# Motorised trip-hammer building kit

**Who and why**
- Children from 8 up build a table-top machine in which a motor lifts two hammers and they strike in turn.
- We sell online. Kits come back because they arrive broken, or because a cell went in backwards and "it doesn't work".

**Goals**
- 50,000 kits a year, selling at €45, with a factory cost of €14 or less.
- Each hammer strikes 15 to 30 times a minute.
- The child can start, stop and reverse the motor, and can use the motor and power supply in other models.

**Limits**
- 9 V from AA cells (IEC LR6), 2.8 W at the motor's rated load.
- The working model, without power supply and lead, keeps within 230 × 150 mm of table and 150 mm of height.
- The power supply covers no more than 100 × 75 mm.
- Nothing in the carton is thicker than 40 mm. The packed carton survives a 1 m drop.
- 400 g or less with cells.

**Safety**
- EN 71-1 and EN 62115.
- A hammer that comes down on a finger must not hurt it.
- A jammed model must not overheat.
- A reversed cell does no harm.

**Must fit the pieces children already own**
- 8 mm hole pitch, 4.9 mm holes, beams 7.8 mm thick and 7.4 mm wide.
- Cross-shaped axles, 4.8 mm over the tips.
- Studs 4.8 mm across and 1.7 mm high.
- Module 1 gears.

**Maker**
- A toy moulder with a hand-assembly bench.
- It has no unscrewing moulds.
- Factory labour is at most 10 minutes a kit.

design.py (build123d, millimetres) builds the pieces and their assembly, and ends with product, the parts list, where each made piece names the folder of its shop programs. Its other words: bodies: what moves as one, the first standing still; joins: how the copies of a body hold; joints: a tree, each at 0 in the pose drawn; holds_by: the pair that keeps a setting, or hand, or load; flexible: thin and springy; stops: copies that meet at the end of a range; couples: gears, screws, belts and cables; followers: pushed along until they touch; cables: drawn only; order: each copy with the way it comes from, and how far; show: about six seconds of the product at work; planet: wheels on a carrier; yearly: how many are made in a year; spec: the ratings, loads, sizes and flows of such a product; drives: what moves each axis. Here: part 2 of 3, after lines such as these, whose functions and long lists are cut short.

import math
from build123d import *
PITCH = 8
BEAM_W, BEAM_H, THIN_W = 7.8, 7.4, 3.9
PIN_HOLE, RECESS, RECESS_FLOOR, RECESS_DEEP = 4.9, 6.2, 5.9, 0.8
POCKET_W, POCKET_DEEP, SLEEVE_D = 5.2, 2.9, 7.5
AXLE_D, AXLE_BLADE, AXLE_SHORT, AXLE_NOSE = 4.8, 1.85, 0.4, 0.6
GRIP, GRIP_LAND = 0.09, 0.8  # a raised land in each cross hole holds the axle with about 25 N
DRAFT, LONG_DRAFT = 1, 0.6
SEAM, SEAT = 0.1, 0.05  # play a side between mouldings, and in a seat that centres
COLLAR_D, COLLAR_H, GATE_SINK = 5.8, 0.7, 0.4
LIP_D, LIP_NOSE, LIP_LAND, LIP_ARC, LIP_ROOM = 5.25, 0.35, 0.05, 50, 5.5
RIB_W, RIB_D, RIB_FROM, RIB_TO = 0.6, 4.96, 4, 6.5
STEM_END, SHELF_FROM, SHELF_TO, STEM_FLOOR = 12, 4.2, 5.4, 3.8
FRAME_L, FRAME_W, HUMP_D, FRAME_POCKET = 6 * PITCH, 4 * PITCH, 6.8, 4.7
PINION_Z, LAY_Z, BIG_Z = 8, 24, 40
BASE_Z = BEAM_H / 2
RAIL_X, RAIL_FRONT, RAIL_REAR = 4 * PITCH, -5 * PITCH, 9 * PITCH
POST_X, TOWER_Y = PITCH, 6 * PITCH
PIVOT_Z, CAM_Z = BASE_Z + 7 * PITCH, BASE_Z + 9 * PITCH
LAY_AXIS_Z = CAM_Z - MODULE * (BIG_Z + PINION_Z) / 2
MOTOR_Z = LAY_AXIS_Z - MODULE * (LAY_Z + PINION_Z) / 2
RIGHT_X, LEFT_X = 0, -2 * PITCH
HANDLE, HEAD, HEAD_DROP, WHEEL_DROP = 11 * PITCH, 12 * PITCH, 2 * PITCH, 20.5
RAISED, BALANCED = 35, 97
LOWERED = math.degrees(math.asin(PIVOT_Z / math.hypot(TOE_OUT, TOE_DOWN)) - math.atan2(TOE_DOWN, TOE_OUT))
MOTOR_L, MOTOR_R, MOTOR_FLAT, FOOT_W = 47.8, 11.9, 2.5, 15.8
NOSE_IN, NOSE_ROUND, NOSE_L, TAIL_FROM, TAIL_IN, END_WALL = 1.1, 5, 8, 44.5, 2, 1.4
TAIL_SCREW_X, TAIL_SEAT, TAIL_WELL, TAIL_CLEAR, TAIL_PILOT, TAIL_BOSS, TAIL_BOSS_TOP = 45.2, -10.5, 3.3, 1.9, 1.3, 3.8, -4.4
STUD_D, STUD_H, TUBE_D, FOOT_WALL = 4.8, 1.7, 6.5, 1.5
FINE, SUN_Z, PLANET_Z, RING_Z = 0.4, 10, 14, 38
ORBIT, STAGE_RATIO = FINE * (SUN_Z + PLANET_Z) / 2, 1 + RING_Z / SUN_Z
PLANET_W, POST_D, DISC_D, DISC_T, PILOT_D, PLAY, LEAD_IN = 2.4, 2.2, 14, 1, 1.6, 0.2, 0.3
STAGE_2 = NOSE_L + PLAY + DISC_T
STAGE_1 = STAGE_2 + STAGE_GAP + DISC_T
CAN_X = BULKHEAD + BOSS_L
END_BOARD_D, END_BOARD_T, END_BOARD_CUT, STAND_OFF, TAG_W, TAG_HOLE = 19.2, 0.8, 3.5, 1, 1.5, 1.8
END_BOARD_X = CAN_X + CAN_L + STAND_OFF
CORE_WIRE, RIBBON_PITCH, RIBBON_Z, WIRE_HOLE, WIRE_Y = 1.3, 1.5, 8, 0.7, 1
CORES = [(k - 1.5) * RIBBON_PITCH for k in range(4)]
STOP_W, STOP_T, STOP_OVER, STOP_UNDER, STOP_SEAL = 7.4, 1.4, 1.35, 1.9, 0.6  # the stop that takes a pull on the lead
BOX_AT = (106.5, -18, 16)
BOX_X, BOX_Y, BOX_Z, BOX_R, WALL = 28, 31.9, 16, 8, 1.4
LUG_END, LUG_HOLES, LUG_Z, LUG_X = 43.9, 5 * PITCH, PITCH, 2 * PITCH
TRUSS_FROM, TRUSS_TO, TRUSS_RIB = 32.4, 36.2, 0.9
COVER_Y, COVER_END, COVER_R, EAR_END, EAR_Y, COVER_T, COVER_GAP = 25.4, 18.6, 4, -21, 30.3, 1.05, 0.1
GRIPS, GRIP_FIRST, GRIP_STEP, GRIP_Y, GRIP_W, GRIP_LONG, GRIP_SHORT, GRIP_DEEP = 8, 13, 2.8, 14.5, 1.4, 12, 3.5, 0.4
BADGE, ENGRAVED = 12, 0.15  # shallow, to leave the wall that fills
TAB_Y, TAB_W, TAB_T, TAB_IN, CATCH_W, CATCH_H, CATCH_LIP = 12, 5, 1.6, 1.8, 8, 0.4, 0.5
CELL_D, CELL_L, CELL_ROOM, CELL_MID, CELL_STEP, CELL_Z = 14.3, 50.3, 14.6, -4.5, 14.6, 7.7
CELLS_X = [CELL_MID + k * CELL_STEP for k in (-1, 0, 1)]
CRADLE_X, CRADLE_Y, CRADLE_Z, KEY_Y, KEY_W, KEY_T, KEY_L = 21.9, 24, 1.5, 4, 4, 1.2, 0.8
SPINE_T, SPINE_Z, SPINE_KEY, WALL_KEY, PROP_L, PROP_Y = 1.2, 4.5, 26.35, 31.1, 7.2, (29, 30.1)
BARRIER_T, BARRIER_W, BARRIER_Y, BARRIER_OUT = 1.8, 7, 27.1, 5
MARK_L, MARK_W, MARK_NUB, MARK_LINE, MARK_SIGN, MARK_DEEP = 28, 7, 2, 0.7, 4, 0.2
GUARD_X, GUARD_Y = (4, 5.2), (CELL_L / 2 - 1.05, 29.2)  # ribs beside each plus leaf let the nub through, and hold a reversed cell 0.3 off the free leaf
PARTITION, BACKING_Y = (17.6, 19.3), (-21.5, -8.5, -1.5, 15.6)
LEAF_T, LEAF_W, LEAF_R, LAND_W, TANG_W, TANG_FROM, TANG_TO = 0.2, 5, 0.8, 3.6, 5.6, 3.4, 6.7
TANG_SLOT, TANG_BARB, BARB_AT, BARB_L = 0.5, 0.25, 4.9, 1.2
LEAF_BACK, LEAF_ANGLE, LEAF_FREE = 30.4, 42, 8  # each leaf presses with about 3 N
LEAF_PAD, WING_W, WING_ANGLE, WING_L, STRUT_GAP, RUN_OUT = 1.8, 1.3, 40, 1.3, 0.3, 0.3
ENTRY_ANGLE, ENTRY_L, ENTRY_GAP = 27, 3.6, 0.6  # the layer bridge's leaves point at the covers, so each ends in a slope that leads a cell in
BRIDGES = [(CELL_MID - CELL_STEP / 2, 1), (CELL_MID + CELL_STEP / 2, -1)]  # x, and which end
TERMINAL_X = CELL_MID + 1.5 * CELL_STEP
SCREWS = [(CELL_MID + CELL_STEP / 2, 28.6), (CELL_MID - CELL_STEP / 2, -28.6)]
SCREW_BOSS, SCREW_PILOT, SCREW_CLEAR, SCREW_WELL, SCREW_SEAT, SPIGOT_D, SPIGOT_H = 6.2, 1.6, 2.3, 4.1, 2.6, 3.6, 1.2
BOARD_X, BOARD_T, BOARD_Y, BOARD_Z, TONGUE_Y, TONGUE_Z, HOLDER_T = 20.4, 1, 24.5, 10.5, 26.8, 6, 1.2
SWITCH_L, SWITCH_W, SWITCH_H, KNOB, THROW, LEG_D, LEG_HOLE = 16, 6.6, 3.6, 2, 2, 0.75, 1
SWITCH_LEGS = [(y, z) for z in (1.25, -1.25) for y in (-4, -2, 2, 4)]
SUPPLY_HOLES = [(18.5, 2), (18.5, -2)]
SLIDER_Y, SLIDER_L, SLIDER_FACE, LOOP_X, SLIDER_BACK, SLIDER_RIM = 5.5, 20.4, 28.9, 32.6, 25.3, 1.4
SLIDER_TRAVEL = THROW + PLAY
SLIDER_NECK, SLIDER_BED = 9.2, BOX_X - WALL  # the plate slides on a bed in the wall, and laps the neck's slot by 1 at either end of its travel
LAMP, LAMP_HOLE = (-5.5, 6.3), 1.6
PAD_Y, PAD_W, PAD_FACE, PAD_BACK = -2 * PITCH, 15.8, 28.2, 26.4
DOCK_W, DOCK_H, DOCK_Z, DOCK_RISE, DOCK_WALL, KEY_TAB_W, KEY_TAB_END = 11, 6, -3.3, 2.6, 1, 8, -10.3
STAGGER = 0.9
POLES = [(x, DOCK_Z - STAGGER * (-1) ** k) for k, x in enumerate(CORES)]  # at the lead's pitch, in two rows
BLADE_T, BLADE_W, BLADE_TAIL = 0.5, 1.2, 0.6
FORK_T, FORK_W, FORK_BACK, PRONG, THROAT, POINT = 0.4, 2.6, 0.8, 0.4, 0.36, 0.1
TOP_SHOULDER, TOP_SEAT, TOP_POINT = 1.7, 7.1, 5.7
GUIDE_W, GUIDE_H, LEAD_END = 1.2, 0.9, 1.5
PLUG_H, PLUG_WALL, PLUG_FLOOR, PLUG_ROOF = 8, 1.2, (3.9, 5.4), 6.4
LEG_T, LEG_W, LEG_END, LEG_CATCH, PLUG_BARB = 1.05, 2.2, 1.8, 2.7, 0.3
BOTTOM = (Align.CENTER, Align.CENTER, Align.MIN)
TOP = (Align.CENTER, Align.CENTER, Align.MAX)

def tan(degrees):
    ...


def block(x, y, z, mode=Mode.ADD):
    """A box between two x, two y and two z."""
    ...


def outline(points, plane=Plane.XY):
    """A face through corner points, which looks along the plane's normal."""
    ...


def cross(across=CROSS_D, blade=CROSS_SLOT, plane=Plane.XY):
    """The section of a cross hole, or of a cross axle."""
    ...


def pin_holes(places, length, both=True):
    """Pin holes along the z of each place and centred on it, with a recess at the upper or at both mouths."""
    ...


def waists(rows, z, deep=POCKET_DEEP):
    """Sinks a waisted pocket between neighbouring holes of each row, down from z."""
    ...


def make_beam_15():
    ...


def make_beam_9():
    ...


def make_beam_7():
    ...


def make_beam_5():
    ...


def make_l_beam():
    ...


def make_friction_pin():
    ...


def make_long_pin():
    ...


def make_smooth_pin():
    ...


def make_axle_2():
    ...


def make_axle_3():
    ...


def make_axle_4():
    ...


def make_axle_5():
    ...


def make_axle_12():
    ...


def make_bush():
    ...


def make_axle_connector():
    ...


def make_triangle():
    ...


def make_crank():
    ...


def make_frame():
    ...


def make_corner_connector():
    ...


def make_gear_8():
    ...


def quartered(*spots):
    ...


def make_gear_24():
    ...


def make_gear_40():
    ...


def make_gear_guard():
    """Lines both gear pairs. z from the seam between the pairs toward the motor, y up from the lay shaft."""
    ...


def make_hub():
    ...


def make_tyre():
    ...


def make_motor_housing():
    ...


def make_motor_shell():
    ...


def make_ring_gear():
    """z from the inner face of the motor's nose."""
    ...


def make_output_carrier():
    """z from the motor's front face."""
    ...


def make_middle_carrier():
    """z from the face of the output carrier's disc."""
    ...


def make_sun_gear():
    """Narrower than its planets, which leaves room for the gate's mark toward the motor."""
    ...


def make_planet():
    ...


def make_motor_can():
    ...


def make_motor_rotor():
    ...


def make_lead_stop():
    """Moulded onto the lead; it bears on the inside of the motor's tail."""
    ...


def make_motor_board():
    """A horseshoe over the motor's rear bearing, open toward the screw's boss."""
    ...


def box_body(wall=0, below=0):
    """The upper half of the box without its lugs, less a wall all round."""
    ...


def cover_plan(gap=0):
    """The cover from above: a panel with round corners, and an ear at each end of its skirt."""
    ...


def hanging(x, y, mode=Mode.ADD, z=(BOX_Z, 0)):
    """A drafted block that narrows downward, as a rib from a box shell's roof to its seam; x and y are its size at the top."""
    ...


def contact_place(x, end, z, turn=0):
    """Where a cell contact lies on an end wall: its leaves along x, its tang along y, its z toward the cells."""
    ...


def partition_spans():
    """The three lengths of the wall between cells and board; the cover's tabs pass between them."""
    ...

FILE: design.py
def box_room():
    """The room in a box shell, less the partition, board holders, contact slots and screw bosses."""
    hollow, roof = box_body(WALL, 1), BOX_Z - CELL_Z
    with BuildPart() as slot:
        block((-TANG_W / 2 - 1.1, TANG_W / 2 + 1.1), (TANG_TO - 2.7, roof), (-1, 1.5))
        block((-TANG_W / 2 - SEAT, TANG_W / 2 + SEAT), (0, TANG_TO), (0, TANG_SLOT), Mode.SUBTRACT)
        for way in (1, -1):  # ribs that hold the tang against the wall
            block((way * LAND_W / 2, way * (LAND_W / 2 + 0.5)), (TANG_TO - 2.7, TANG_TO), (LEAF_T - 0.02, TANG_SLOT))
        block((-LAND_W / 2, LAND_W / 2), (0, TANG_TO), (0, 2), Mode.SUBTRACT)
    with BuildPart() as room:
        add(hollow)
        for y in partition_spans():
            hanging(PARTITION, y, Mode.SUBTRACT)
        for y in BACKING_Y:  # ribs behind the board take the push of plug and slider
            hanging((PARTITION[0] + 0.5, BOARD_X), (y - WALL / 2, y + WALL / 2), Mode.SUBTRACT)
        for way in (1, -1):
            hanging((PARTITION[0] + 0.5, BOX_X), (way * (BOARD_Y + SEAM), way * (BOARD_Y + HOLDER_T + 0.3)), Mode.SUBTRACT)
            block((BOARD_X - SEAM, BOARD_X + BOARD_T + SEAM), (way * (BOARD_Y - 1), way * (TONGUE_Y + 1)), (0, TONGUE_Z + SEAM))
        block((BOARD_X + BOARD_T + 1.2, BOX_X - WALL - 0.1), (BOARD_Y - 1, TONGUE_Y + 1), (0, 3))  # way for the supply wires
        for way in (1, -1):  # the slider's bed shuts both ends of its window
            hanging((SLIDER_BACK - SEAM, BOX_X), [SLIDER_Y + way * (length / 2 + SLIDER_TRAVEL) for length in (SLIDER_NECK, SLIDER_L + 2)], Mode.SUBTRACT)
        with Locations(*[contact_place(x, end, CELL_Z) for x, end in BRIDGES + [(TERMINAL_X, 1)]]):
            add(slot.part, mode=Mode.SUBTRACT)
        neck, head, end = (CELLS_X[0] - v for v in (LEAF_W / 2 + 0.1, TANG_FROM - SEAM, TANG_TO + SEAM))  # the pocket of the bridge between the two layers
        hanging((neck, -BOX_X), (-BOX_Y, 1.5 - LEAF_BACK), Mode.SUBTRACT, (TANG_W / 2 + 1.5, 0))
        block((head, end), (-LEAF_BACK, TANG_SLOT - LEAF_BACK), (0, TANG_W / 2 + TANG_BARB + SEAM))
        block((neck, end), (-LEAF_BACK, 2 - LEAF_BACK), (0, LAND_W / 2 + SEAM))
        with Locations(*SCREWS):
            Cone(SCREW_BOSS / 2 - BOX_Z * tan(LONG_DRAFT), SCREW_BOSS / 2, BOX_Z, align=BOTTOM, mode=Mode.SUBTRACT)
    return room.part


def lug_bores(end):
    return [Plane((x, end * (LUG_END - BEAM_W / 2), LUG_Z), z_dir=(0, end, 0)).location for x in (LUG_X, -LUG_X)]


def lug():
    """A mounting lug on the +y end, about its own middle plane: two pin holes along the box, three across, a truss at its root."""
    top, lip = BEAM_H / 2, LUG_END - BEAM_W + RECESS_DEEP
    with BuildPart() as sleeve_pocket:
        block((LUG_X - 4.3, LUG_X - 1), (lip + 1, LUG_END - 1), (top - POCKET_DEEP, top))
        with Locations((LUG_X, LUG_HOLES, 0)):
            Cylinder(HUMP_D / 2, PITCH, rotation=(90, 0, 0), mode=Mode.SUBTRACT)
    with BuildPart() as trough:  # room for a pin's lips
        with BuildSketch(Plane.XZ.offset(-lip)):
            with Locations((LUG_X, 0)):
                Circle(LIP_ROOM / 2)
                Polygon((LIP_ROOM / 2, 0), (LIP_ROOM / 2 + 0.1, top), (-LIP_ROOM / 2 - 0.1, top), (-LIP_ROOM / 2, 0), align=None)
        extrude(amount=lip - TRUSS_FROM)
        extrude(outline([(lip, top), (TRUSS_FROM + 0.6, top), (TRUSS_FROM + 0.75, -top), (lip - 0.15, -top)], Plane.YZ), BOX_X, mode=Mode.INTERSECT)
    with BuildPart() as part:
        with BuildSketch(Plane.XZ.offset(-LUG_END)):
            SlotCenterToCenter(2 * LUG_X, BEAM_H)
        extrude(amount=LUG_END - BOX_Y + 0.5)
        extrude(outline([(LUG_END, 0), (LUG_END - 0.1, top + 1), (0, top + 1), (0, 0)], Plane.YZ), BOX_X, both=True, mode=Mode.INTERSECT)
        mirror(about=Plane.XY)
        half, face = PITCH / 2 - TRUSS_RIB, Plane.XY.offset(top)
        truss = [[(x - half, TRUSS_TO - 0.2), (x + half, TRUSS_TO - 0.2), (x, TRUSS_FROM + 0.5)] for x in (-PITCH, 0, PITCH)]
        truss += [[(x - half, TRUSS_FROM), (x + half, TRUSS_FROM), (x, TRUSS_TO - 0.7)] for x in (-PITCH / 2, PITCH / 2)]
        for corners in truss:
            extrude(-outline(corners, face).face(), BEAM_H - WALL, taper=DRAFT, mode=Mode.SUBTRACT)
        waists([[(x, LUG_HOLES) for x in (-PITCH, 0, PITCH)]], top)
        add([sleeve_pocket.part, sleeve_pocket.part.mirror(Plane.YZ)], mode=Mode.SUBTRACT)
        add([trough.part, trough.part.mirror(Plane.YZ)], mode=Mode.SUBTRACT)
        pin_holes([(x, LUG_HOLES) for x in (-PITCH, 0, PITCH)], BEAM_H)
        with Locations(*[(x, LUG_HOLES, RECESS_DEEP - top) for x in (-PITCH, 0, PITCH)]):  # toward the seam, the recesses run out to the lug's end
            Box(RECESS + 0.2, PITCH, 2 * RECESS_DEEP, align=(Align.CENTER, Align.MIN, Align.MAX), mode=Mode.SUBTRACT)
        pin_holes([Pos(0, 0, -LUG_Z) * place for place in lug_bores(1)], BEAM_W, both=False)
    return part.part


def side_window(y, width, height, floor):
    """A window in the switch side, open to the seam, from x = floor outward."""
    lean = height * tan(LONG_DRAFT)
    with BuildSketch() as window:
        with Locations((floor - lean, y)):
            Rectangle(PITCH, width + 2 * lean, align=(Align.MIN, Align.CENTER))
    extrude(window.sketch, height, taper=LONG_DRAFT, mode=Mode.SUBTRACT)


def over_pocket():
    """The shaft above the pocket of the bridge between the two layers, open under the cover's ear."""
    with BuildPart() as shaft:
        hanging((CELLS_X[0] - LEAF_W / 2 + 0.1, WALL - BOX_X - 0.25), (WALL - BOX_Y - 0.3, 1.7 - LEAF_BACK), z=(BOX_Z + 1, TANG_W / 2 + 1.4))
    return shaft.part


def cover_opening():
    with BuildPart() as opening:
        extrude(cover_plan(), BOX_Z)
        block((0, BOX_X), (-BOX_Y, BOX_Y), (0, BOX_Z - WALL), Mode.SUBTRACT)
        for y in partition_spans():
            block((PARTITION[0] + SEAM, BOX_X), (min(y) + SEAM, max(y) - SEAM), (0, BOX_Z - COVER_T - SEAM), Mode.SUBTRACT)  # the partition is the cover's ledge
        block((CATCH_LIP - BOX_X, WALL + 0.2 - BOX_X), (-CATCH_W / 2 - 0.2, CATCH_W / 2 + 0.2), (LUG_Z - CATCH_H - 0.1, LUG_Z))
    return opening.part


def plus_end(column, layer):
    """The cells lie plus to minus; the upper one next to the switch has its plus toward +y."""
    return layer * (-1) ** column


def cradle_keys(gap=0):
    """The keys by which the cradle hangs between the shells, in the box's x and y: two in each side, one at each end of each spine, and the barrier between the terminals."""
    keys = [((CELL_MID - CRADLE_X - KEY_L, CELL_MID + CRADLE_X + KEY_L), (y - KEY_W / 2, y + KEY_W / 2), KEY_T) for y in (KEY_Y, -KEY_Y)]
    for x, end in BRIDGES:
        keys += [((x - KEY_W / 2, x + KEY_W / 2), sorted((way * start, way * tip)), KEY_T) for way, start, tip in ((end, PROP_Y[0], WALL_KEY), (-end, CRADLE_Y, SPINE_KEY))]
    keys.append(((TERMINAL_X - BARRIER_W / 2, TERMINAL_X + BARRIER_W / 2), (BARRIER_Y, WALL_KEY), BARRIER_T))
    return [((x[0] - gap, x[1] + gap), (y[0] - gap, y[1] + gap), (-(thick + gap) / 2, (thick + gap) / 2)) for x, y, thick in keys]


def box_shell(layer):
    """What the two shells share, drawn as the upper one."""
    body, room, end, opening, shaft = box_body(), box_room(), lug(), cover_opening(), over_pocket()
    with BuildPart() as part:
        add(body)
        add([room, opening, shaft], mode=Mode.SUBTRACT)
        with Locations((0, 0, LUG_Z)):
            add(end)
            add(end, rotation=(0, 0, 180))
        side_window(PAD_Y, PAD_W + 2 * SEAM, PAD_W / 2 + SEAM, PAD_BACK - PLAY)
        side_window(SLIDER_Y, SLIDER_L + 2 * SLIDER_TRAVEL, BEAM_W / 2 + 0.1, SLIDER_BED)
        for key in cradle_keys(SEAM):
            block(*key, Mode.SUBTRACT)
        for column, x in enumerate(CELLS_X):
            for way in (1, -1) if column else (1,):  # no roof stands outside the first cell
                hanging([x + way * v for v in GUARD_X], [plus_end(column, layer) * v for v in GUARD_Y], z=(BOX_Z - WALL, CELL_Z + LEAF_W / 2 + PLAY))
    return part.part


def side_marks():
    """The lamp's hole and the switch's three marks: off in the middle, a direction to each side."""
    with BuildPart() as marks:
        with Locations(Plane.YZ.offset(BOX_X)):
            with Locations(LAMP):
                Cylinder(LAMP_HOLE / 2, 2 * (BOX_X - SLIDER_BACK + PLAY))
            with Locations(*[(SLIDER_Y + k * 6, LAMP[1]) for k in (-1, 0, 1)]):
                Box(0.6, 3, 2 * ENGRAVED)
    return marks.part


def make_upper_shell():
    shell, marks = box_shell(1), side_marks()
    with BuildPart() as part:
        add(shell)
        add(marks, mode=Mode.SUBTRACT)
        with Locations(*SCREWS):
            Cone(SPIGOT_D / 2 - 0.2, SPIGOT_D / 2 - SEAM, SPIGOT_H, align=TOP)
            with Locations((0, 0, -SPIGOT_H)):
                Cone(SCREW_PILOT / 2 + SEAM, SCREW_PILOT / 2 - 0.08, BOX_Z - 4, align=BOTTOM, mode=Mode.SUBTRACT)
    return part.part


def make_lower_shell():
    shell = box_shell(-1).mirror(Plane.XY)
    with BuildPart() as part:
        add(shell)
        with Locations(*SCREWS):
            Cylinder(SCREW_CLEAR / 2, BOX_Z, align=TOP, mode=Mode.SUBTRACT)
            Cone(SPIGOT_D / 2 - 0.15, SPIGOT_D / 2, SPIGOT_H + 0.1, align=TOP, mode=Mode.SUBTRACT)
            with Locations((0, 0, -SCREW_SEAT)):
                Cone(SCREW_WELL / 2 + 0.15, SCREW_WELL / 2, BOX_Z - SCREW_SEAT, align=TOP, mode=Mode.SUBTRACT)
    return part.part


def cover_tabs():
    """The edge from which each of a cover's tabs stands out, and its span in y."""
    return [(COVER_END, (TAB_Y - TAB_W / 2, TAB_Y + TAB_W / 2)), (EAR_END, (EAR_Y - 2.6, EAR_Y - 0.3))]


def make_cell_cover():
    body, inside, under = box_body(), box_body(COVER_T), BOX_Z - WALL - 0.1
    with BuildPart() as part:
        add(body)
        add(inside, mode=Mode.SUBTRACT)
        extrude(cover_plan(COVER_GAP), BOX_Z, mode=Mode.INTERSECT)
        with BuildSketch(Plane.XY.offset(BOX_Z)):
            Rectangle(BADGE, BADGE)
        extrude(amount=-ENGRAVED, mode=Mode.SUBTRACT)
        with BuildSketch(Plane.XY.offset(BOX_Z)):  # grooves for the thumb
            for k in range(GRIPS):
                with Locations(*[(GRIP_FIRST - k * GRIP_STEP, y) for y in (GRIP_Y, -GRIP_Y)]):
                    SlotOverall(min(GRIP_LONG, GRIP_SHORT + (GRIPS - 1 - k) * 1.9), GRIP_W, rotation=90)
        extrude(amount=-GRIP_DEEP, mode=Mode.SUBTRACT)
        for way in (1, -1):
            for edge, y in cover_tabs():
                root, low, roof = edge - COVER_GAP, under - TAB_T, BOX_Z - 0.8
                tab = [(root - 1.8, roof), (root - 1.8, under - 0.6), (root - 0.6, low), (edge + TAB_IN, low), (edge + TAB_IN, under - 0.4), (edge + TAB_IN - 0.6, under), (root, under), (root, roof)]
                extrude(outline(tab, Plane.XZ.offset(-way * sum(y) / 2)), (y[1] - y[0]) / 2, both=True)
        lip, hem = CATCH_LIP - BOX_X, LUG_Z + COVER_GAP / 2  # the catch has a ramp each way: about 17 N to shut, 10 N to open
        catch = [(lip, hem + 0.2), (lip, hem), (lip + 0.7, LUG_Z - CATCH_H), (lip + 1.05, hem), (lip + 1.05, hem + 2.85)]
        extrude(outline(catch, Plane.XZ), CATCH_W / 2, both=True)
    return part.part


def cell_mark():
    """A cell's outline with its + and -, sunk into a trough that lies along y above the origin; plus is toward +y."""
    with BuildPart() as mark:
        with BuildSketch():
            for line, mode in ((MARK_LINE, Mode.ADD), (-MARK_LINE, Mode.SUBTRACT)):
                with Locations((0, MARK_NUB / 2)):
                    Rectangle(MARK_W + line, MARK_L + line, mode=mode)
                with Locations((0, MARK_NUB / 2 + MARK_L / 2)):
                    Rectangle(MARK_W / 2 + line, 2 * MARK_NUB + line, mode=mode)
            with Locations((0, MARK_L / 2 - MARK_SIGN)):
                Rectangle(MARK_LINE, MARK_SIGN)
                Rectangle(MARK_SIGN, MARK_LINE)
            with Locations((0, -MARK_L / 4)):
                Rectangle(MARK_SIGN, MARK_LINE)
        extrude(amount=CELL_Z)
        with Locations((0, 0, CELL_Z)):
            Cylinder(CELL_ROOM / 2 + MARK_DEEP, 2 * CRADLE_Y, rotation=(90, 0, 0), mode=Mode.INTERSECT)
    return mark.part


def make_cell_cradle():
    """In the box's coordinates. Two spines between the cells carry a thumb's push to the box's ends."""
    mark, under_leaves = cell_mark(), CELL_Z - LEAF_W / 2 - SEAM
    with BuildPart() as part:
        block((CELL_MID - CRADLE_X, CELL_MID + CRADLE_X), (-CRADLE_Y, CRADLE_Y), (0, CRADLE_Z))
        for x, end in BRIDGES:
            for half, y, top in ((SPINE_T / 2, (-CELL_L / 2, PROP_Y[0] + PLAY), SPINE_Z), (PROP_L / 2, PROP_Y, under_leaves)):  # a spine, and the bar that keeps two bridges in their slots
                with BuildSketch():
                    with Locations((x, end * sum(y) / 2)):
                        Rectangle(2 * half, y[1] - y[0])
                extrude(amount=top, taper=LONG_DRAFT)
        # The barrier parts the two terminals and their solder joints, and keeps both in their slots.
        block((TERMINAL_X - BARRIER_W / 2, TERMINAL_X), (CRADLE_Y, BARRIER_Y), (0, BARRIER_T / 2))
        block((TERMINAL_X, TERMINAL_X + BARRIER_OUT), (BARRIER_Y, LEAF_BACK), (0, BARRIER_T / 2))
        mirror(about=Plane.XY)
        for key in cradle_keys():
            block(*key)
        with Locations(*[(x, 0, z) for x in CELLS_X for z in (CELL_Z, -CELL_Z)]):
            Cylinder(CELL_ROOM / 2, 2 * CRADLE_Y, rotation=(90, 0, 0), mode=Mode.SUBTRACT)
        with Locations(*[Pos(x, 0, 0) * Rot(90 - 90 * layer, 0, 0) * Rot(0, 0, 90 - 90 * plus_end(column, 1)) for column, x in enumerate(CELLS_X) for layer in (1, -1)]):
            add(mark, mode=Mode.SUBTRACT)
    return part.part


def leaf_run():
    """The slanted length of a leaf whose pad lies on a cell's end."""
    a = math.radians(LEAF_ANGLE)
    return (LEAF_BACK - CELL_L / 2 - LEAF_T - (2 * LEAF_R + LEAF_T) * (1 - math.cos(a))) / math.sin(a)


def strut_run():
    """The length of a leaf's end, which meets the wall before the leaf is overbent."""
    return LEAF_BACK - CELL_L / 2 - LEAF_T - LEAF_R - STRUT_GAP


def layer_bends():
    """The angle of each bend in a leaf of the layer bridge, and the length after it: a ramp up to the crest, the lead-in, and a strut."""
    strut = LEAF_BACK - CELL_L / 2 - LEAF_T - LEAF_R - ENTRY_L * math.sin(math.radians(ENTRY_ANGLE)) - ENTRY_GAP
    return [(LEAF_ANGLE, leaf_run()), (-LEAF_ANGLE - ENTRY_ANGLE, ENTRY_L), (ENTRY_ANGLE - 90, strut)]


def bent_strip(first, steps, width):
    """A strip that starts along +x and bends toward +z: a first length, then (angle, length) for each bend."""
    with BuildLine() as path:
        run, heading = Line((0, LEAF_T / 2), (first, LEAF_T / 2)), 0
        for angle, length in steps:
            heading += angle
            run = PolarLine(JernArc(run @ 1, run % 1, LEAF_R + LEAF_T / 2, angle) @ 1, length, heading)
    with BuildPart() as strip:
        with BuildSketch(Plane.YZ):
            with Locations((LEAF_T / 2, 0)):
                Rectangle(LEAF_T, width)
        sweep(path=path.wire())
    return strip.part.rotate(Axis.X, 90)


def leaf():
    """A contact leaf along +x, from the middle of its land: a ramp, a pad with two wings that lead a cell in, and a strut."""
    a, root = math.radians(LEAF_ANGLE), LAND_W / 2 + RUN_OUT
    ramp = bent_strip(root, [(LEAF_ANGLE, leaf_run()), (-LEAF_ANGLE, LEAF_PAD), (-90, strut_run())], LEAF_W)
    wing = bent_strip(LEAF_W / 2 + RUN_OUT, [(-WING_ANGLE, WING_L)], WING_W)
    pad = root + (2 * LEAF_R + LEAF_T) * math.sin(a) + leaf_run() * math.cos(a) + LEAF_PAD / 2
    with BuildPart() as part:
        add(ramp)
        with Locations(*[Pos(pad, 0, LEAF_BACK - CELL_L / 2 - LEAF_T) * Rot(0, 0, turn) for turn in (90, -90)]):
            add(wing)
    return part.part


def tang_side():
    """One edge of a tang, with the barb that bites into its slot."""
    half = TANG_W / 2
    return [(LAND_W / 2, TANG_FROM), (half, TANG_FROM), (half, BARB_AT), (half + TANG_BARB, BARB_AT), (half, BARB_AT + BARB_L), (half - 0.3, TANG_TO)]


def cell_contact(strip, leaves, tangs):
    side = [(LAND_W / 2, 0), *tang_side()]
    with BuildPart() as part:
        Box(LAND_W, LEAF_W, LEAF_T, align=BOTTOM)
        for way in tangs:
            extrude(outline([(x, way * y) for x, y in side] + [(-x, way * y) for x, y in side[::-1]]), LEAF_T)
        for turn in leaves:
            add(strip, rotation=(0, 0, turn))
    return part.part


def make_cell_bridge():
    return cell_contact(leaf(), (0, 180), (1,))


def make_layer_bridge():
    """Joins the upper layer of cells to the lower."""
    return cell_contact(bent_strip(LAND_W / 2 + RUN_OUT, layer_bends(), LEAF_W), (0, 180), (1,))


def make_cell_terminal():
    return cell_contact(leaf(), (180,), (1, -1))


def make_switch_board():
    """x along the box, y up."""
    with BuildPart() as part:
        with BuildSketch():
            Rectangle(2 * BOARD_Y, 2 * BOARD_Z)
            Rectangle(2 * TONGUE_Y, 2 * TONGUE_Z)
            with Locations(*quartered((BOARD_Y, TONGUE_Z + 0.5))):
                Circle(0.5, mode=Mode.SUBTRACT)
            with Locations(*[(SLIDER_Y + y, z) for y, z in SWITCH_LEGS], *[(PAD_Y + y, z) for y, z in POLES], *SUPPLY_HOLES):
                Circle(LEG_HOLE / 2, mode=Mode.SUBTRACT)
        extrude(amount=BOARD_T)
    return part.part


def make_switch_case():
    with BuildPart() as part:
        Box(SWITCH_L, SWITCH_W, SWITCH_H, align=BOTTOM)
        with Locations((0, 0, 1)):
            Box(KNOB + 2 * THROW + 0.4, KNOB + 0.1, SWITCH_H, align=BOTTOM, mode=Mode.SUBTRACT)
        with Locations(*SWITCH_LEGS):
            Cylinder(LEG_D / 2, BOARD_T + 0.9, align=TOP)
    return part.part


def make_switch_knob():
    with BuildPart() as part:
        with Locations((0, 0, 1.05)):
            Box(KNOB, KNOB, SWITCH_H + 1, align=BOTTOM)
    return part.part


def make_slider():
    """In the box's x and z."""
    inner, top = BOX_X - WALL - 0.1, BEAM_W / 2
    with BuildPart() as part:
        with BuildSketch():
            with Locations((SLIDER_FACE, 0)):
                Rectangle(SLIDER_FACE - SLIDER_BED - SEAM, SLIDER_L, align=(Align.MAX, Align.CENTER))
                Rectangle(SLIDER_FACE - SLIDER_BACK - SEAM, SLIDER_NECK - PLAY, align=(Align.MAX, Align.CENTER))
            with Locations(((SLIDER_FACE + LOOP_X) / 2 - 0.5, 0)):
                Rectangle(LOOP_X - SLIDER_FACE + 1, PITCH)
            with Locations((LOOP_X, 0)):
                Circle(PITCH / 2)
        extrude(amount=top, taper=DRAFT)
        with BuildSketch():
            with Locations(((SLIDER_BACK + inner) / 2, 0)):
                Rectangle(inner - SLIDER_BACK, SLIDER_NECK)
        extrude(amount=top + SLIDER_RIM, taper=DRAFT)
        extrude(outline([(-KNOB / 2 - SEAM, 0), (KNOB / 2 + SEAM, 0), (KNOB / 2 + 0.15, top + SLIDER_RIM), (-KNOB / 2 - 0.15, top + SLIDER_RIM)], Plane.YZ.offset(SLIDER_BACK - 1)), 3, mode=Mode.SUBTRACT)
        mirror(about=Plane.XY)
        pin_holes([(LOOP_X, 0)], BEAM_W)
    return part.part


def connector_face(z, floor):
    """Two studs, the contact dock and its key tab, on a face at z."""
    with Locations((PITCH / 2, PITCH / 2, z), (-PITCH / 2, PITCH / 2, z)):
        Cylinder(STUD_D / 2, STUD_H, align=BOTTOM)
    with BuildSketch(Plane((0, DOCK_Z, z))) as dock:
        RectangleRounded(DOCK_W, DOCK_H, DOCK_WALL)
        Rectangle(DOCK_W - 2 * DOCK_WALL, DOCK_H - 2 * DOCK_WALL, mode=Mode.SUBTRACT)
    extrude(dock.sketch, DOCK_RISE)
    with BuildSketch(Plane((0, KEY_TAB_END, z - floor))) as tab:
        Rectangle(KEY_TAB_W, DOCK_Z - DOCK_H / 2 + 0.3 - KEY_TAB_END, align=(Align.CENTER, Align.MIN))
    extrude(tab.sketch, floor + STUD_H, taper=DRAFT)


def make_connector_pad():
    """z from the pad's face outward, y up."""
    back, board = PAD_BACK - PAD_FACE, BOARD_X + BOARD_T - PAD_FACE
    with BuildPart() as part:
        block((-PAD_W / 2, PAD_W / 2), (-PAD_W / 2, PAD_W / 2), (back, 0))
        block((PAD_W / 2 - GATE_SINK, PAD_W), (-PITCH / 4, PITCH / 4), (back, back / 3), Mode.SUBTRACT)  # sinks the gate's mark
        for a, b in quartered((1, 1)):
            block((a * (KEY_TAB_W / 2 + 0.8), a * (PAD_W / 2 - 0.6)), (b * (PAD_W / 2 - 1.6), b * (PAD_W / 2 + 1)), (back - 1, back))  # ears behind the wall
        with Locations(*[(x, y, back) for x, y in quartered((PITCH / 2 + 2, PITCH / 2))]):
            Cone(0.8, 1, back - board, align=TOP)  # posts that stand on the board
        connector_face(0, 0)
        with Locations(*POLES):
            Box(BLADE_W - 0.06, BLADE_T, PITCH, mode=Mode.SUBTRACT)
    return part.part


def blade_outline():
    board, tip = BOARD_X + BOARD_T - PAD_FACE, DOCK_RISE - 0.3
    half = [(POINT, board - BOARD_T - 0.9), (BLADE_TAIL / 2, board - BOARD_T - 0.5), (BLADE_TAIL / 2, board), (BLADE_W / 2, board), (BLADE_W / 2, tip - 0.4), (BLADE_W / 2 - 0.3, tip)]
    return half + [(-x, y) for x, y in half[::-1]]


def make_pad_contact():
    with BuildPart() as part:
        extrude(outline(blade_outline()), BLADE_T)
    return part.part


def fork_outline():
    low, over = 0.3, PLUG_FLOOR[1]
    root, side = over - FORK_BACK, 2 * PRONG
    half = [(PRONG, root), (PRONG, low + 1), (THROAT / 2, low + 0.6), (THROAT / 2, low + 0.45), (PRONG + 0.1, low), (side, low), (side, root), (FORK_W / 2, root), (FORK_W / 2, over), (side + POINT, PLUG_ROOF), (side, PLUG_ROOF), (PRONG, over)]
    return half + [(-x, y) for x, y in half[::-1]]


def make_plug_contact():
    """Two springy prongs grip the pad's blade with about 1 N; two points pierce one core of the lead."""
    with BuildPart() as part:
        extrude(outline(fork_outline()), FORK_T)
    return part.part


def cap_blade_outline():
    tip, neck = PLUG_H + DOCK_RISE - 0.3, PLUG_FLOOR[1] + CORE_WIRE
    half = [(POINT / 2, TOP_POINT), (PRONG, neck), (TOP_SHOULDER / 2, neck), (TOP_SHOULDER / 2, TOP_SEAT), (BLADE_W / 2, TOP_SEAT), (BLADE_W / 2, tip - 0.4), (BLADE_W / 2 - 0.3, tip)]
    return half + [(-x, y) for x, y in half[::-1]]


def make_cap_contact():
    """The blade for a second plug on top; its point pierces the core between the fork's two."""
    with BuildPart() as part:
        extrude(outline(cap_blade_outline()), BLADE_T)
    return part.part


def plug_windows():
    return [Pos(x, y, LEG_CATCH - 0.5) for x, y in quartered((PAD_W / 2, PITCH / 2))]


def make_plug_body():
    under, over = PLUG_FLOOR
    inner = PAD_W - 2 * PLUG_WALL
    with BuildPart() as part:
        with BuildSketch():
            Rectangle(PAD_W, PAD_W)
        extrude(amount=PLUG_H, taper=LONG_DRAFT)
        with Locations((0, 0, over)):
            Box(inner, inner, PLUG_H, align=BOTTOM, mode=Mode.SUBTRACT)
        block((-KEY_TAB_W / 2 - SEAM, KEY_TAB_W / 2 + SEAM), (-PAD_W, 0), (over, PLUG_H), Mode.SUBTRACT)
        block((-KEY_TAB_W / 2 - SEAM, KEY_TAB_W / 2 + SEAM), (-PAD_W, DOCK_Z), (0, STUD_H + SEAM), Mode.SUBTRACT)
        with BuildSketch(Plane((0, DOCK_Z, 0))):
            Rectangle(DOCK_W + 3 * SEAM, DOCK_H + 3 * SEAM)
        extrude(amount=under, taper=DRAFT, mode=Mode.SUBTRACT)
        with Locations((PITCH / 2, PITCH / 2), (-PITCH / 2, PITCH / 2)):
            Cylinder(PIN_HOLE / 2, STUD_H - 0.6, align=BOTTOM, mode=Mode.SUBTRACT)
        with BuildSketch():  # three short ribs grip each stud, about 25 N in all
            with Locations((PITCH / 2, PITCH / 2), (-PITCH / 2, PITCH / 2)):
                Circle(PIN_HOLE / 2)
                with PolarLocations(PIN_HOLE / 2, 3, 90):
                    Rectangle(1, RIB_W, mode=Mode.SUBTRACT)
                Circle((STUD_D - GRIP) / 2)
        extrude(amount=DOCK_RISE, mode=Mode.SUBTRACT)
        with BuildSketch(Plane.XY.offset(over)):  # a channel as wide as the lead lays each core over its fork
            channel, mouth = CORES[3] - CORES[0] + CORE_WIRE + 2 * SEAM, -PAD_W / 2 + PLAY
            with Locations((0, mouth)):
                Rectangle(channel + 2 * GUIDE_W, LEAD_END + GUIDE_W - mouth, align=(Align.CENTER, Align.MIN))
                Rectangle(channel, LEAD_END - mouth, align=(Align.CENTER, Align.MIN), mode=Mode.SUBTRACT)
        extrude(amount=GUIDE_H)
        with Locations(*[(x, y, over) for x, y in POLES]):
            Box(FORK_T, FORK_W - 0.06, FORK_BACK, align=TOP, mode=Mode.SUBTRACT)
            Box(FORK_T + SEAM, 5 * PRONG, over, align=TOP, mode=Mode.SUBTRACT)
        room, lean = LEG_T + PLUG_BARB + 2 * SEAM, 2 * over * tan(LONG_DRAFT)
        with BuildSketch():  # slots for the cap's legs
            with Locations(*quartered(((inner - room) / 2, PITCH / 2))):
                Rectangle(room + lean, LEG_W + 2 * SEAM + lean)
        extrude(amount=over, taper=LONG_DRAFT, mode=Mode.SUBTRACT)
        with Locations(*plug_windows()):
            Box(2 * PLUG_WALL, LEG_W + 2 * SEAM, 1.2, mode=Mode.SUBTRACT)
    return part.part


def make_plug_cap():
    """It squeezes the lead where that leaves, and its grooves centre the cores over the forks."""
    over, half = PLUG_FLOOR[1], PAD_W / 2 - PLUG_WALL - SEAM
    barb = half + SEAM + PLUG_BARB
    hook = [(half - 0.3, LEG_END), (half - SEAM, LEG_END), (barb, LEG_CATCH - 0.2), (barb, LEG_CATCH), (half - 0.3, LEG_CATCH)]
    with BuildPart() as part:
        with BuildSketch(Plane.XY.offset(PLUG_ROOF)):
            Rectangle(2 * half, 2 * half)
        extrude(amount=PLUG_H - PLUG_ROOF, taper=2 * DRAFT)
        with Locations(*[(x, LEAD_END, over + CORE_WIRE / 2) for x in CORES]):
            Cylinder(CORE_WIRE / 2 + 0.02, LEAD_END - DOCK_Z + STAGGER + FORK_W / 2, rotation=(90, 0, 0), align=BOTTOM, mode=Mode.SUBTRACT)
        for way in (1, -1):
            block((way * half, way * (half - WALL)), (-1.5, 1.5), (over, PLUG_ROOF))  # seats
            for y in (PITCH / 2, -PITCH / 2):
                hanging((way * half, way * (half - LEG_T)), (y - LEG_W / 2, y + LEG_W / 2), z=(PLUG_ROOF, LEG_END))
                extrude(outline([(way * x, z) for x, z in hook], Plane.XZ.offset(y)), LEG_W / 2 - SEAM, both=True)
        connector_face(PLUG_H, PLUG_H - PLUG_ROOF)
        with Locations(*[(x, y, TOP_SEAT) for x, y in POLES]):
            Box(BLADE_W - 0.06, BLADE_T, PITCH, mode=Mode.SUBTRACT)
            Box(TOP_SHOULDER + SEAM, BLADE_T, TOP_SEAT - PLUG_ROOF, align=TOP, mode=Mode.SUBTRACT)
    return part.part


ACROSS = Plane.YZ.location  # a piece's z along the model's x
BOX, MOTOR = Pos(BOX_AT), Pos(RAIL_X + PITCH / 2 + 0.1, TOWER_Y, MOTOR_Z)
RIGHT, LEFT = Pos(0, 0, PIVOT_Z) * Rot(-RAISED, 0, 0), Pos(0, 0, PIVOT_Z) * Rot(LOWERED, 0, 0)
HAMMERS = [(RIGHT, RIGHT_X, 1), (LEFT, LEFT_X, -1)]  # frame, layer, and the side on which its head is built
PAD = BOX * Pos(PAD_FACE, PAD_Y, 0) * ACROSS
SWITCH = BOX * Pos(BOARD_X + BOARD_T, SLIDER_Y, 0) * ACROSS


def at(x, y, z, turn=0, way=1):
    """A place with its z across the model, toward +x or -x, turned about that line."""
    return Pos(x, y, z) * Rot(turn, 0, 0) * Rot(0, 90 - 90 * way, 0) * ACROSS


def level(holes):
    return BASE_Z + holes * PITCH


def in_motor(x):
    return MOTOR * Pos(x, 0, 0) * ACROSS


def planet_place(stage, angle):
    return in_motor(stage + PLAY) * Rot(0, 0, angle) * Pos(ORBIT, 0, 0) * Rot(0, 0, -angle * RING_Z / PLANET_Z)


def cell_place(column, layer):
    return BOX * Pos(CELLS_X[column], 0, layer * CELL_Z) * Rot(-90 * plus_end(column, layer), 0, 0) * Pos(0, 0, -CELL_L / 2)


def make_cell():
    with BuildPart() as part:
        Cylinder(CELL_D / 2, CELL_L - 1.2, align=BOTTOM)
        chamfer(part.edges().filter_by(GeomType.CIRCLE), 0.4)
        Cylinder(2.55, CELL_L, align=BOTTOM)
    return part.part


def tapping_screw(d, length):
    with BuildPart() as part:
        revolve(outline([(0, -length), (0.1 * d, -length), (d / 2, 0.8 * d - length), (d / 2, 0), (0.95 * d, 0), (0.95 * d, 0.48 * d), (0.65 * d, 0.83 * d), (0, 0.83 * d)], Plane.XZ), Axis.Z)
        extrude(cross(d, d / 4, Plane.XY.offset(0.35 * d)), d / 2, mode=Mode.SUBTRACT)
    return part.part


def make_box_screw():
    return tapping_screw(2, 8)


def make_motor_screw():
    return tapping_screw(1.6, 6)


PLANETS = [planet_place(stage, angle) for stage in (STAGE_1, STAGE_2) for angle in (0, 120, 240)]

if __name__ == "__main__":
    beam_15, beam_9, beam_7, beam_5, l_beam = make_beam_15(), make_beam_9(), make_beam_7(), make_beam_5(), make_l_beam()
    friction_pin, long_pin, smooth_pin, corner, bush = make_friction_pin(), make_long_pin(), make_smooth_pin(), make_corner_connector(), make_bush()
    triangle, connector, axle_2, axle_3, hub, tyre = make_triangle(), make_axle_connector(), make_axle_2(), make_axle_3(), make_hub(), make_tyre()
    crank, gear_8, planet, cell, cover, screw = make_crank(), make_gear_8(), make_planet(), make_cell(), make_cell_cover(), make_box_screw()
    bridge, terminal, blade, fork, cap_blade = make_cell_bridge(), make_cell_terminal(), make_pad_contact(), make_plug_contact(), make_cap_contact()
    inside, seam = RAIL_X - PITCH, RAIL_X - PITCH / 2
    assembly = Compound(children=[
        Pos(0, -PITCH, BASE_Z) * make_frame(),  # Frame-1
        *[at(way * RAIL_X, RAIL_FRONT, BASE_Z) * beam_15 for way in (1, -1)],  # Beam 15
        *[frame * at(x, -HANDLE, 0) * beam_15 for frame, x, way in HAMMERS],  # Beam 15
        *[at(way * RAIL_X, TOWER_Y, level(1), 90) * beam_9 for way in (1, -1)],  # Beam 9
        *[at(way * POST_X, 0, level(1), 90) * beam_7 for way in (1, -1)],  # Beam 7
        *[at(x, TOWER_Y, CAM_Z, 90 + 90 * way) * beam_5 for frame, x, way in HAMMERS],  # Beam 5
        Pos(-2 * PITCH, RAIL_REAR + PITCH, BASE_Z) * Rot(90, 0, 0) * beam_5,  # Beam 5-3
        *[at(way * x, y, BASE_Z, 180, -1) * l_beam for x, y in ((POST_X + PITCH, 0), (inside, TOWER_Y)) for way in (1, -1)],  # L beam
        *[Pos(way * inside, RAIL_REAR, BASE_Z) * Rot(0, 0, 225 - 45 * way) * corner for way in (1, -1)],  # Corner connector
        *[at(way * seam, y, BASE_Z, 0, -way) * long_pin for way in (1, -1) for y in (-2 * PITCH, 0)],  # Long pin
        at(seam, TOWER_Y, level(3)) * long_pin,  # Long pin-5
        *[at(way * (POST_X + PITCH / 2), 0, level(k)) * friction_pin for way in (1, -1) for k in (1, 3)],  # Friction pin
        *[at(way * seam, y, BASE_Z) * friction_pin for way in (1, -1) for y in (TOWER_Y - 2 * PITCH, TOWER_Y)],  # Friction pin
        *[at(x, TOWER_Y, level(k)) * friction_pin for x, k in ((seam, 1), (-seam, 1), (-seam, 3), (seam + PITCH, 5))],  # Friction pin
        *[frame * at(x + way * PITCH / 2, y, 0) * friction_pin for frame, x, way in HAMMERS for y in (-HANDLE, PITCH - HANDLE)],  # Friction pin
        at(seam - PITCH, TOWER_Y, level(2)) * friction_pin,  # Friction pin-17
        *[at(x + PITCH / 2, 0, PIVOT_Z) * smooth_pin for frame, x, way in HAMMERS],  # Smooth pin
        *[frame * at(x + way * (PITCH + k * THIN_W / 2), -HEAD, 0, -90) * triangle for frame, x, way in HAMMERS for k in (-1, 1)],  # Triangle
        *[frame * at(x + way * 2 * PITCH, -HEAD, -HEAD_DROP) * connector for frame, x, way in HAMMERS],  # Axle connector
        *[frame * at(x + way * 1.5 * PITCH, -HEAD, -HEAD_DROP) * axle_2 for frame, x, way in HAMMERS],  # Axle 2
        *[frame * Pos(x + way * 2 * PITCH, -HEAD, -HEAD_DROP - STEM_FLOOR - (3 * PITCH - AXLE_SHORT) / 2) * axle_3 for frame, x, way in HAMMERS],  # Axle 3
        *[frame * Pos(x + way * 2 * PITCH, -HEAD, -HEAD_DROP - WHEEL_DROP) * hub for frame, x, way in HAMMERS],  # Hub
        *[frame * Pos(x + way * 2 * PITCH, -HEAD, -HEAD_DROP - WHEEL_DROP) * tyre for frame, x, way in HAMMERS],  # Tyre
        at(PITCH / 2, TOWER_Y, CAM_Z) * make_axle_12(),  # Axle 12-1
        *[at(x + way * PITCH / 2, TOWER_Y, CAM_Z, 90 + 90 * way, way) * crank for frame, x, way in HAMMERS],  # Crank
        at(inside, TOWER_Y, CAM_Z) * make_gear_40(),  # Gear 40-1
        *[at(way * (RAIL_X + PITCH), TOWER_Y, z, 0, -way) * bush for way, z in ((1, CAM_Z), (-1, CAM_Z), (1, LAY_AXIS_Z))],  # Bush
        at(RAIL_X - 1.5, TOWER_Y, LAY_AXIS_Z) * make_axle_5(),  # Axle 5-1
        at(inside - PITCH, TOWER_Y, LAY_AXIS_Z) * make_gear_24(),  # Gear 24-1
        *[at(x, TOWER_Y, z) * gear_8 for x, z in ((inside, LAY_AXIS_Z), (inside - PITCH, MOTOR_Z))],  # Gear 8
        at(seam - PITCH, TOWER_Y, LAY_AXIS_Z) * make_gear_guard(),  # Gear guard-1
        in_motor(NOSE_L - 2 * PITCH + AXLE_SHORT / 2) * make_axle_4(),  # Axle 4-1
        MOTOR * make_motor_housing(),  # Motor housing-1
        MOTOR * make_motor_shell(),  # Motor shell-1
        MOTOR * Pos(TAIL_SCREW_X, 0, TAIL_SEAT) * Rot(180, 0, 0) * make_motor_screw(),  # Motor screw-1
        in_motor(0) * make_output_carrier(),  # Output carrier-1
        in_motor(NOSE_L) * make_ring_gear(),  # Ring gear-1
        in_motor(STAGE_2) * make_middle_carrier(),  # Middle carrier-1
        *[place * planet for place in PLANETS],  # Planet
        in_motor(STAGE_1 + PLAY) * make_sun_gear(),  # Sun gear-1
        in_motor(CAN_X) * make_motor_can(),  # Motor can-1
        in_motor(CAN_X) * make_motor_rotor(),  # Motor rotor-1
        in_motor(END_BOARD_X) * make_motor_board(),  # Motor board-1
        in_motor(MOTOR_L - END_WALL - STOP_T) * Pos(0, RIBBON_Z) * make_lead_stop(),  # Lead stop-1
        BOX * make_lower_shell(),  # Lower box shell-1
        BOX * make_upper_shell(),  # Upper box shell-1
        *[BOX * Rot(turn, 0, 0) * cover for turn in (0, 180)],  # Cell cover
        BOX * make_cell_cradle(),  # Cell cradle-1
        *[cell_place(column, layer) * cell for layer in (1, -1) for column in (2, 1, 0)],  # Cell
        *[BOX * contact_place(x, end, layer * CELL_Z, 90 - 90 * layer) * bridge for layer in (1, -1) for x, end in BRIDGES],  # Cell bridge
        BOX * contact_place(CELLS_X[0], -1, 0, -90) * make_layer_bridge(),  # Layer bridge-1
        *[BOX * contact_place(TERMINAL_X, 1, layer * CELL_Z) * terminal for layer in (1, -1)],  # Cell terminal
        *[BOX * Pos(x, y, -SCREW_SEAT) * Rot(180, 0, 0) * screw for x, y in SCREWS],  # Box screw
        BOX * Pos(BOARD_X, 0, 0) * ACROSS * make_switch_board(),  # Switch board-1
        SWITCH * make_switch_case(),  # Switch case-1
        SWITCH * make_switch_knob(),  # Switch knob-1
        BOX * Pos(0, SLIDER_Y, 0) * make_slider(),  # Slider-1
        PAD * make_connector_pad(),  # Connector pad-1
        *[PAD * Pos(x, y + BLADE_T / 2, 0) * Rot(90, 0, 0) * blade for x, y in POLES],  # Pad contact
        PAD * make_plug_body(),  # Plug body-1
        *[PAD * Pos(x - FORK_T / 2, y, 0) * ACROSS * fork for x, y in POLES],  # Plug contact
        PAD * make_plug_cap(),  # Plug cap-1

        *[PAD * Pos(x, y + BLADE_T / 2, 0) * Rot(90, 0, 0) * cap_blade for x, y in POLES],  # Cap contact
    ])

YELLOW, WHITE, GREY, MID_GREY, DARK, BLACK, ORANGE = (f"{colour} plastic" for colour in ("#f2cd1c", "#f4f1ee", "#b4b7ba", "#a0a2a5", "#65686b", "#1e1e1e", "#f2761e"))
ACETAL = "acetal (POM)"
X_UP, X_DOWN, Y_UP, UP, DOWN = [1, 0, 0], [-1, 0, 0], [0, 1, 0], [0, 0, 1], [0, 0, -1]
CAN_MOTOR, SLIDE_SWITCH = "brushed DC motor, size 130, 9 V 2 W, 9300 rpm, knurled shaft", "slide switch DP3T with detents, 1 A 30 V"
LEAVES = ["Cell bridge", "Layer bridge", "Cell terminal"]
SPRINGY = [*LEAVES, "Plug contact"]
MADE = [
    ("ABS", YELLOW, ["Beam 15", "Beam 9", "Beam 7", "Beam 5"]),
    ("ABS", WHITE, ["L beam", "Hub", "Motor shell", "Upper box shell", "Lower box shell"]),
    ("PP", WHITE, ["Cell cradle"]),
    ("ABS", GREY, ["Frame", "Triangle", "Axle connector", "Bush", "Gear guard"]),
    ("ABS", DARK, ["Motor housing", "Connector pad", "Plug body", "Plug cap"]),
    ("ABS", MID_GREY, ["Cell cover"]),
    ("ABS", ORANGE, ["Slider"]),
    (ACETAL, BLACK, ["Friction pin", "Long pin", "Axle 2", "Axle 3", "Axle 4", "Axle 5", "Axle 12"]),
    (ACETAL, GREY, ["Smooth pin", "Corner connector", "Crank"]),
    (ACETAL, MID_GREY, ["Gear 40", "Gear 24"]),
    (ACETAL, ORANGE, ["Output carrier"]),
    (ACETAL, WHITE, ["Ring gear", "Middle carrier", "Sun gear"]),
    ("PA6", MID_GREY, ["Gear 8"]),
    ("PA6", WHITE, ["Planet"]),
    ("TPE", "black rubber", ["Tyre", "Lead stop"]),
    ("stainless spring steel 301", "nickel", LEAVES),
    ("phosphor bronze", "tin", ["Pad contact", "Plug contact", "Cap contact"]),
    ("FR4", "green", ["Switch board", "Motor board"]),
]


def copies(name, *numbers):
    return [f"{name}-{k}" for k in numbers]


def point(place, *spot):
    return list((place * Pos(*spot)).position)


def put(names, way, travel):
    return {"put": names if isinstance(names, list) else [names], "from": way, "travel": travel}


def hinge(name, where, on="base", **more):
    return {"name": name, "type": "hinge", "on": on, "moves": name, "at": where, "axis": X_UP, **more}


def head_steps(k, way):
    """A hammer: the triangles are pinned to the handle, and the wheel hangs from them on two axles."""
    out, back = [way, 0, 0], [-way, 0, 0]
    below = list((HAMMERS[k - 1][0] * Pos(0, 0, -1)).position - HAMMERS[k - 1][0].position)
    return [
        {"put": [f"Axle 2-{k}"]},
        put(f"Triangle-{2 * k}", back, 10),
        put(f"Triangle-{2 * k - 1}", back, 10),
        put(copies("Friction pin", 11 + 2 * k, 12 + 2 * k), back, 10),
        put(f"Beam 15-{k + 2}", back, 10),
        put(f"Axle connector-{k}", out, 10),
        put(f"Axle 3-{k}", below, 10),
        {"group": f"wheel {k}", "steps": [{"put": [f"Hub-{k}"]}, put(f"Tyre-{k}", below, 16)]},
        put(f"@wheel {k}", below, 16),
    ]


def trestle_steps(k, way):
    """A front L beam with its post and its hammer."""
    return [
        {"put": [f"Beam 7-{k}"]},
        put(copies("Friction pin", 2 * k - 1, 2 * k), [way, 0, 0], 10),
        put(f"L beam-{k}", [way, 0, 0], 10),
        put(f"Smooth pin-{k}", X_DOWN, 10),
        {"group": f"hammer {k}", "steps": head_steps(k, way)},
        put(f"@hammer {k}", X_DOWN, 10),
    ]


def lead_core(k):
    """One core of the flat lead: out of the motor's tail, on edge round the box, and up into the plug."""
    side, (box_x, box_y, _), r = CORES[k], BOX_AT, CORE_WIRE / 2
    plug_x, plug_y, edge = box_x + PAD_FACE + PLUG_FLOOR[1] + r, box_y + PAD_Y, side - CORES[0] + r
    start = END_BOARD_X + END_BOARD_T if k in (1, 2) else MOTOR_L - END_WALL - STOP_T + STOP_SEAL
    way = [
        (point(MOTOR, start, side, RIBBON_Z), X_UP),
        (point(MOTOR, MOTOR_L + 3, side, RIBBON_Z), X_UP),
        (point(MOTOR, MOTOR_L + 26, side, -14), [0.5, 0, -0.87]),
        ([plug_x - 4, TOWER_Y + side, r + 1], X_UP),
        ([plug_x + 28, TOWER_Y - 32, edge], [0, -1, 0]),
        ([plug_x + 28, plug_y + 22, edge], [0, -1, 0]),
        ([plug_x + 7, plug_y - side, r], X_DOWN),
        ([plug_x, plug_y - side, 7.5], UP),
        ([plug_x, plug_y - side, BOX_AT[2] + POLES[3 - k][1] + FORK_W / 2], UP),
    ]
    return {"d": CORE_WIRE, "finish": "black rubber", "through": [["base", spot, heading] for spot, heading in way]}


def supply_wire(y, z, colour):
    """From a cell terminal to the board. The upper one has a loop, so that the upper shell can lie open beside the lower."""
    turn = BOARD_X + BOARD_T + 3
    loop = [((turn + 0.3, y + 2, 6), [0, -0.4, 0.9]), ((turn - 0.4, y - 4, 12), [0, -1, 0]), ((turn - 1, y - 7.2, 8.8), DOWN), ((turn - 1, y - 4, 5.6), Y_UP), ((turn - 0.6, y - 0.4, 3.4), [-0.3, 0.6, -0.75])]
    straight = [((turn, y + 3, z), [0, -1, 0])]
    way = [((TERMINAL_X + 2, LEAF_BACK - LEAF_T - 0.45, z), X_UP), ((turn, TONGUE_Y - 0.8, z), [0, -1, 0]), *(loop if z > 0 else straight), ((BOARD_X + BOARD_T, y, z), X_DOWN)]
    return {"d": 0.9, "finish": f"{colour} plastic", "through": [["base", point(BOX, *spot), heading] for spot, heading in way]}


SNAPPED = {
    "Long pin-1": ["Beam 15-1", "L beam-1"], "Long pin-2": ["Beam 15-1", "L beam-1"],
    "Long pin-3": ["Beam 15-2", "L beam-2"], "Long pin-4": ["Beam 15-2", "L beam-2"],
    "Long pin-5": ["L beam-3", "Motor housing-1"],
    **{f"Friction pin-{k}": [f"Beam 7-{(k + 1) // 2}", f"L beam-{(k + 1) // 2}"] for k in (1, 2, 3, 4)},
    **{f"Friction pin-{k + 4}": [f"Beam 15-{(k + 1) // 2}", f"L beam-{(k + 5) // 2}"] for k in (1, 2, 3, 4)},
    "Friction pin-9": ["L beam-3", "Beam 9-1"], "Friction pin-10": ["L beam-4", "Beam 9-2"], "Friction pin-11": ["L beam-4", "Beam 9-2"],
    "Friction pin-12": ["Beam 9-1", "Motor housing-1"],
    "Friction pin-17": ["L beam-3", "Gear guard-1"],
    # The lips spring through a head's inner triangle and catch on the outer one, which traps it; both are listed as snapped
    **{f"Friction pin-{k + 12}": [f"Beam 15-{(k + 5) // 2}", *copies("Triangle", (k + 1) // 2 * 2 - 1, (k + 1) // 2 * 2)] for k in (1, 2, 3, 4)},
    **{f"Smooth pin-{k}": [f"Beam 7-{k}", f"Beam 15-{k + 2}"] for k in (1, 2)},
    **{f"Corner connector-{k}": [f"Beam 15-{k}", "Beam 5-3"] for k in (1, 2)},
    **{f"Crank-{k}": [f"Beam 5-{k}"] for k in (1, 2)},
    "Motor shell-1": ["Motor housing-1"], "Plug cap-1": ["Plug body-1"],
    "Cell cover-1": ["Upper box shell-1"], "Cell cover-2": ["Lower box shell-1"],
}
PRESSED = {
    "Frame-1": copies("Long pin", 1, 2, 3, 4), "Beam 9-1": ["Long pin-5"],
    **{f"Axle 2-{k}": [*copies("Triangle", 2 * k - 1, 2 * k), f"Axle connector-{k}"] for k in (1, 2)},
    **{f"Axle 3-{k}": [f"Axle connector-{k}", f"Hub-{k}"] for k in (1, 2)},
    "Axle 12-1": ["Gear 40-1", *copies("Crank", 1, 2), *copies("Bush", 1, 2)],
    "Axle 5-1": ["Gear 24-1", "Gear 8-1", "Bush-3"],
    "Axle 4-1": ["Gear 8-2", "Output carrier-1"],
    "Motor rotor-1": ["Sun gear-1"],
    "Upper box shell-1": [*copies("Cell bridge", 1, 2), "Cell terminal-1"],
    "Lower box shell-1": [*copies("Cell bridge", 3, 4), "Cell terminal-2"],
    "Connector pad-1": [*copies("Pad contact", 1, 2, 3, 4), "Plug body-1"],
    "Plug body-1": copies("Plug contact", 1, 2, 3, 4),
    "Plug cap-1": copies("Cap contact", 1, 2, 3, 4),
}
SOLDERED = {"Switch board-1": ["Switch case-1", *copies("Pad contact", 1, 2, 3, 4)], "Motor board-1": ["Motor can-1"]}

product = {
    "name": "Building-block trip hammer robot, toy kit",
    "yearly": 50000,
    "pieces": {
        **{name: {"folder": name.lower().replace(" ", "_"), "material": material, "finish": finish, **({"flexible": True} if name in SPRINGY else {})} for material, finish, names in MADE for name in names},
        "Motor can": {"bought": CAN_MOTOR, "material": "steel", "finish": "zinc steel", "grams": 11},
        "Motor rotor": {"bought": CAN_MOTOR, "material": "steel", "finish": "steel", "grams": 6},
        "Switch case": {"bought": SLIDE_SWITCH, "material": "steel", "finish": "nickel", "grams": 0.9},
        "Switch knob": {"bought": SLIDE_SWITCH, "material": ACETAL, "finish": BLACK, "grams": 0.1},
        "Cell": {"bought": "CELL AA", "grams": 23},
        "Box screw": {"bought": "TAPPING 2x8"},
        "Motor screw": {"bought": "TAPPING 1.6x6"},
    },
    "bodies": {
        "base": ["Frame-1"],
        "cam shaft": ["Axle 12-1", "Gear 40-1", *copies("Crank", 1, 2), *copies("Beam 5", 1, 2), *copies("Bush", 1, 2)],
        "lay shaft": ["Axle 5-1", "Gear 24-1", "Gear 8-1", "Bush-3"],
        "motor output": ["Axle 4-1", "Gear 8-2", "Output carrier-1"],
        "middle carrier": ["Middle carrier-1"],
        "rotor": ["Motor rotor-1", "Sun gear-1"],
        **{f"planet {k}": [f"Planet-{k}"] for k in range(1, 7)},
        **{name: [f"Beam 15-{k + 2}", *copies("Friction pin", 11 + 2 * k, 12 + 2 * k), *copies("Triangle", 2 * k - 1, 2 * k), *[f"{piece}-{k}" for piece in ("Axle 2", "Axle connector", "Axle 3", "Hub", "Tyre")]] for k, name in ((1, "right hammer"), (2, "left hammer"))},
        "slider": ["Slider-1", "Switch knob-1"],  # the knob has 0.1 of play in the slider's fork
    },
    "joins": [[one, other, how] for how, pairs in (("snap", SNAPPED), ("press", PRESSED), ("solder", SOLDERED)) for one, others in pairs.items() for other in others],
    "joints": [
        hinge("cam shaft", [0, TOWER_Y, CAM_Z]),
        hinge("lay shaft", [RAIL_X, TOWER_Y, LAY_AXIS_Z]),
        hinge("motor output", point(MOTOR, 0, 0, 0)),
        hinge("middle carrier", point(MOTOR, STAGE_1, 0, 0)),
        hinge("rotor", point(MOTOR, CAN_X, 0, 0)),
        *[hinge(f"planet {k + 1}", list(place.position), "middle carrier" if k < 3 else "motor output") for k, place in enumerate(PLANETS)],
        # A hammer's range is from the table to its point of balance; pushed past that, it topples onto its cam and is out of work
        hinge("right hammer", [RIGHT_X, 0, PIVOT_Z], range=[RAISED - BALANCED, RAISED + LOWERED], holds_by="posed"),
        hinge("left hammer", [LEFT_X, 0, PIVOT_Z], range=[-LOWERED - BALANCED, 0]),
        {"name": "slider", "type": "slide", "on": "base", "moves": "slider", "at": point(SWITCH, 0, 0, 0), "axis": Y_UP, "range": [-SLIDER_TRAVEL, SLIDER_TRAVEL], "holds_by": ["Switch knob-1", "Switch case-1"]},
    ],
    "stops": [{"joint": "slider", "at": end, "between": ["Slider-1", "Upper box shell-1"]} for end in (-SLIDER_TRAVEL, SLIDER_TRAVEL)],
    "couples": [
        {"follows": "lay shaft", "drive": "cam shaft", "ratio": -BIG_Z / PINION_Z, "between": ["Gear 8-1", "Gear 40-1"]},
        {"follows": "motor output", "drive": "lay shaft", "ratio": -LAY_Z / PINION_Z, "between": ["Gear 8-2", "Gear 24-1"]},
        *[{"follows": f"planet {k}", "drive": "motor output", "ratio": -RING_Z / PLANET_Z, "between": [f"Planet-{k}", "Ring gear-1"], "planet": True} for k in (4, 5, 6)],
        {"follows": "middle carrier", "drive": "motor output", "ratio": STAGE_RATIO, "between": ["Middle carrier-1", "Planet-4"], "planet": True},
        *[{"follows": f"planet {k}", "drive": "middle carrier", "ratio": -RING_Z / PLANET_Z, "between": [f"Planet-{k}", "Ring gear-1"], "planet": True} for k in (1, 2, 3)],
        {"follows": "rotor", "drive": "middle carrier", "ratio": STAGE_RATIO, "between": ["Sun gear-1", "Planet-1"], "planet": True},
    ],
    # The cams work with their front edge going down, and the table is the hammers' only stop.
    # Run backward, or with a head hanging off the table, a cam jams on its tail and the motor stalls until its fuse trips.
    "followers": [
        {"joint": "right hammer", "between": ["Beam 15-3", "Beam 5-1"], "toward": 1},
        {"joint": "left hammer", "between": ["Beam 15-4", "Beam 5-2"], "toward": 1},
    ],
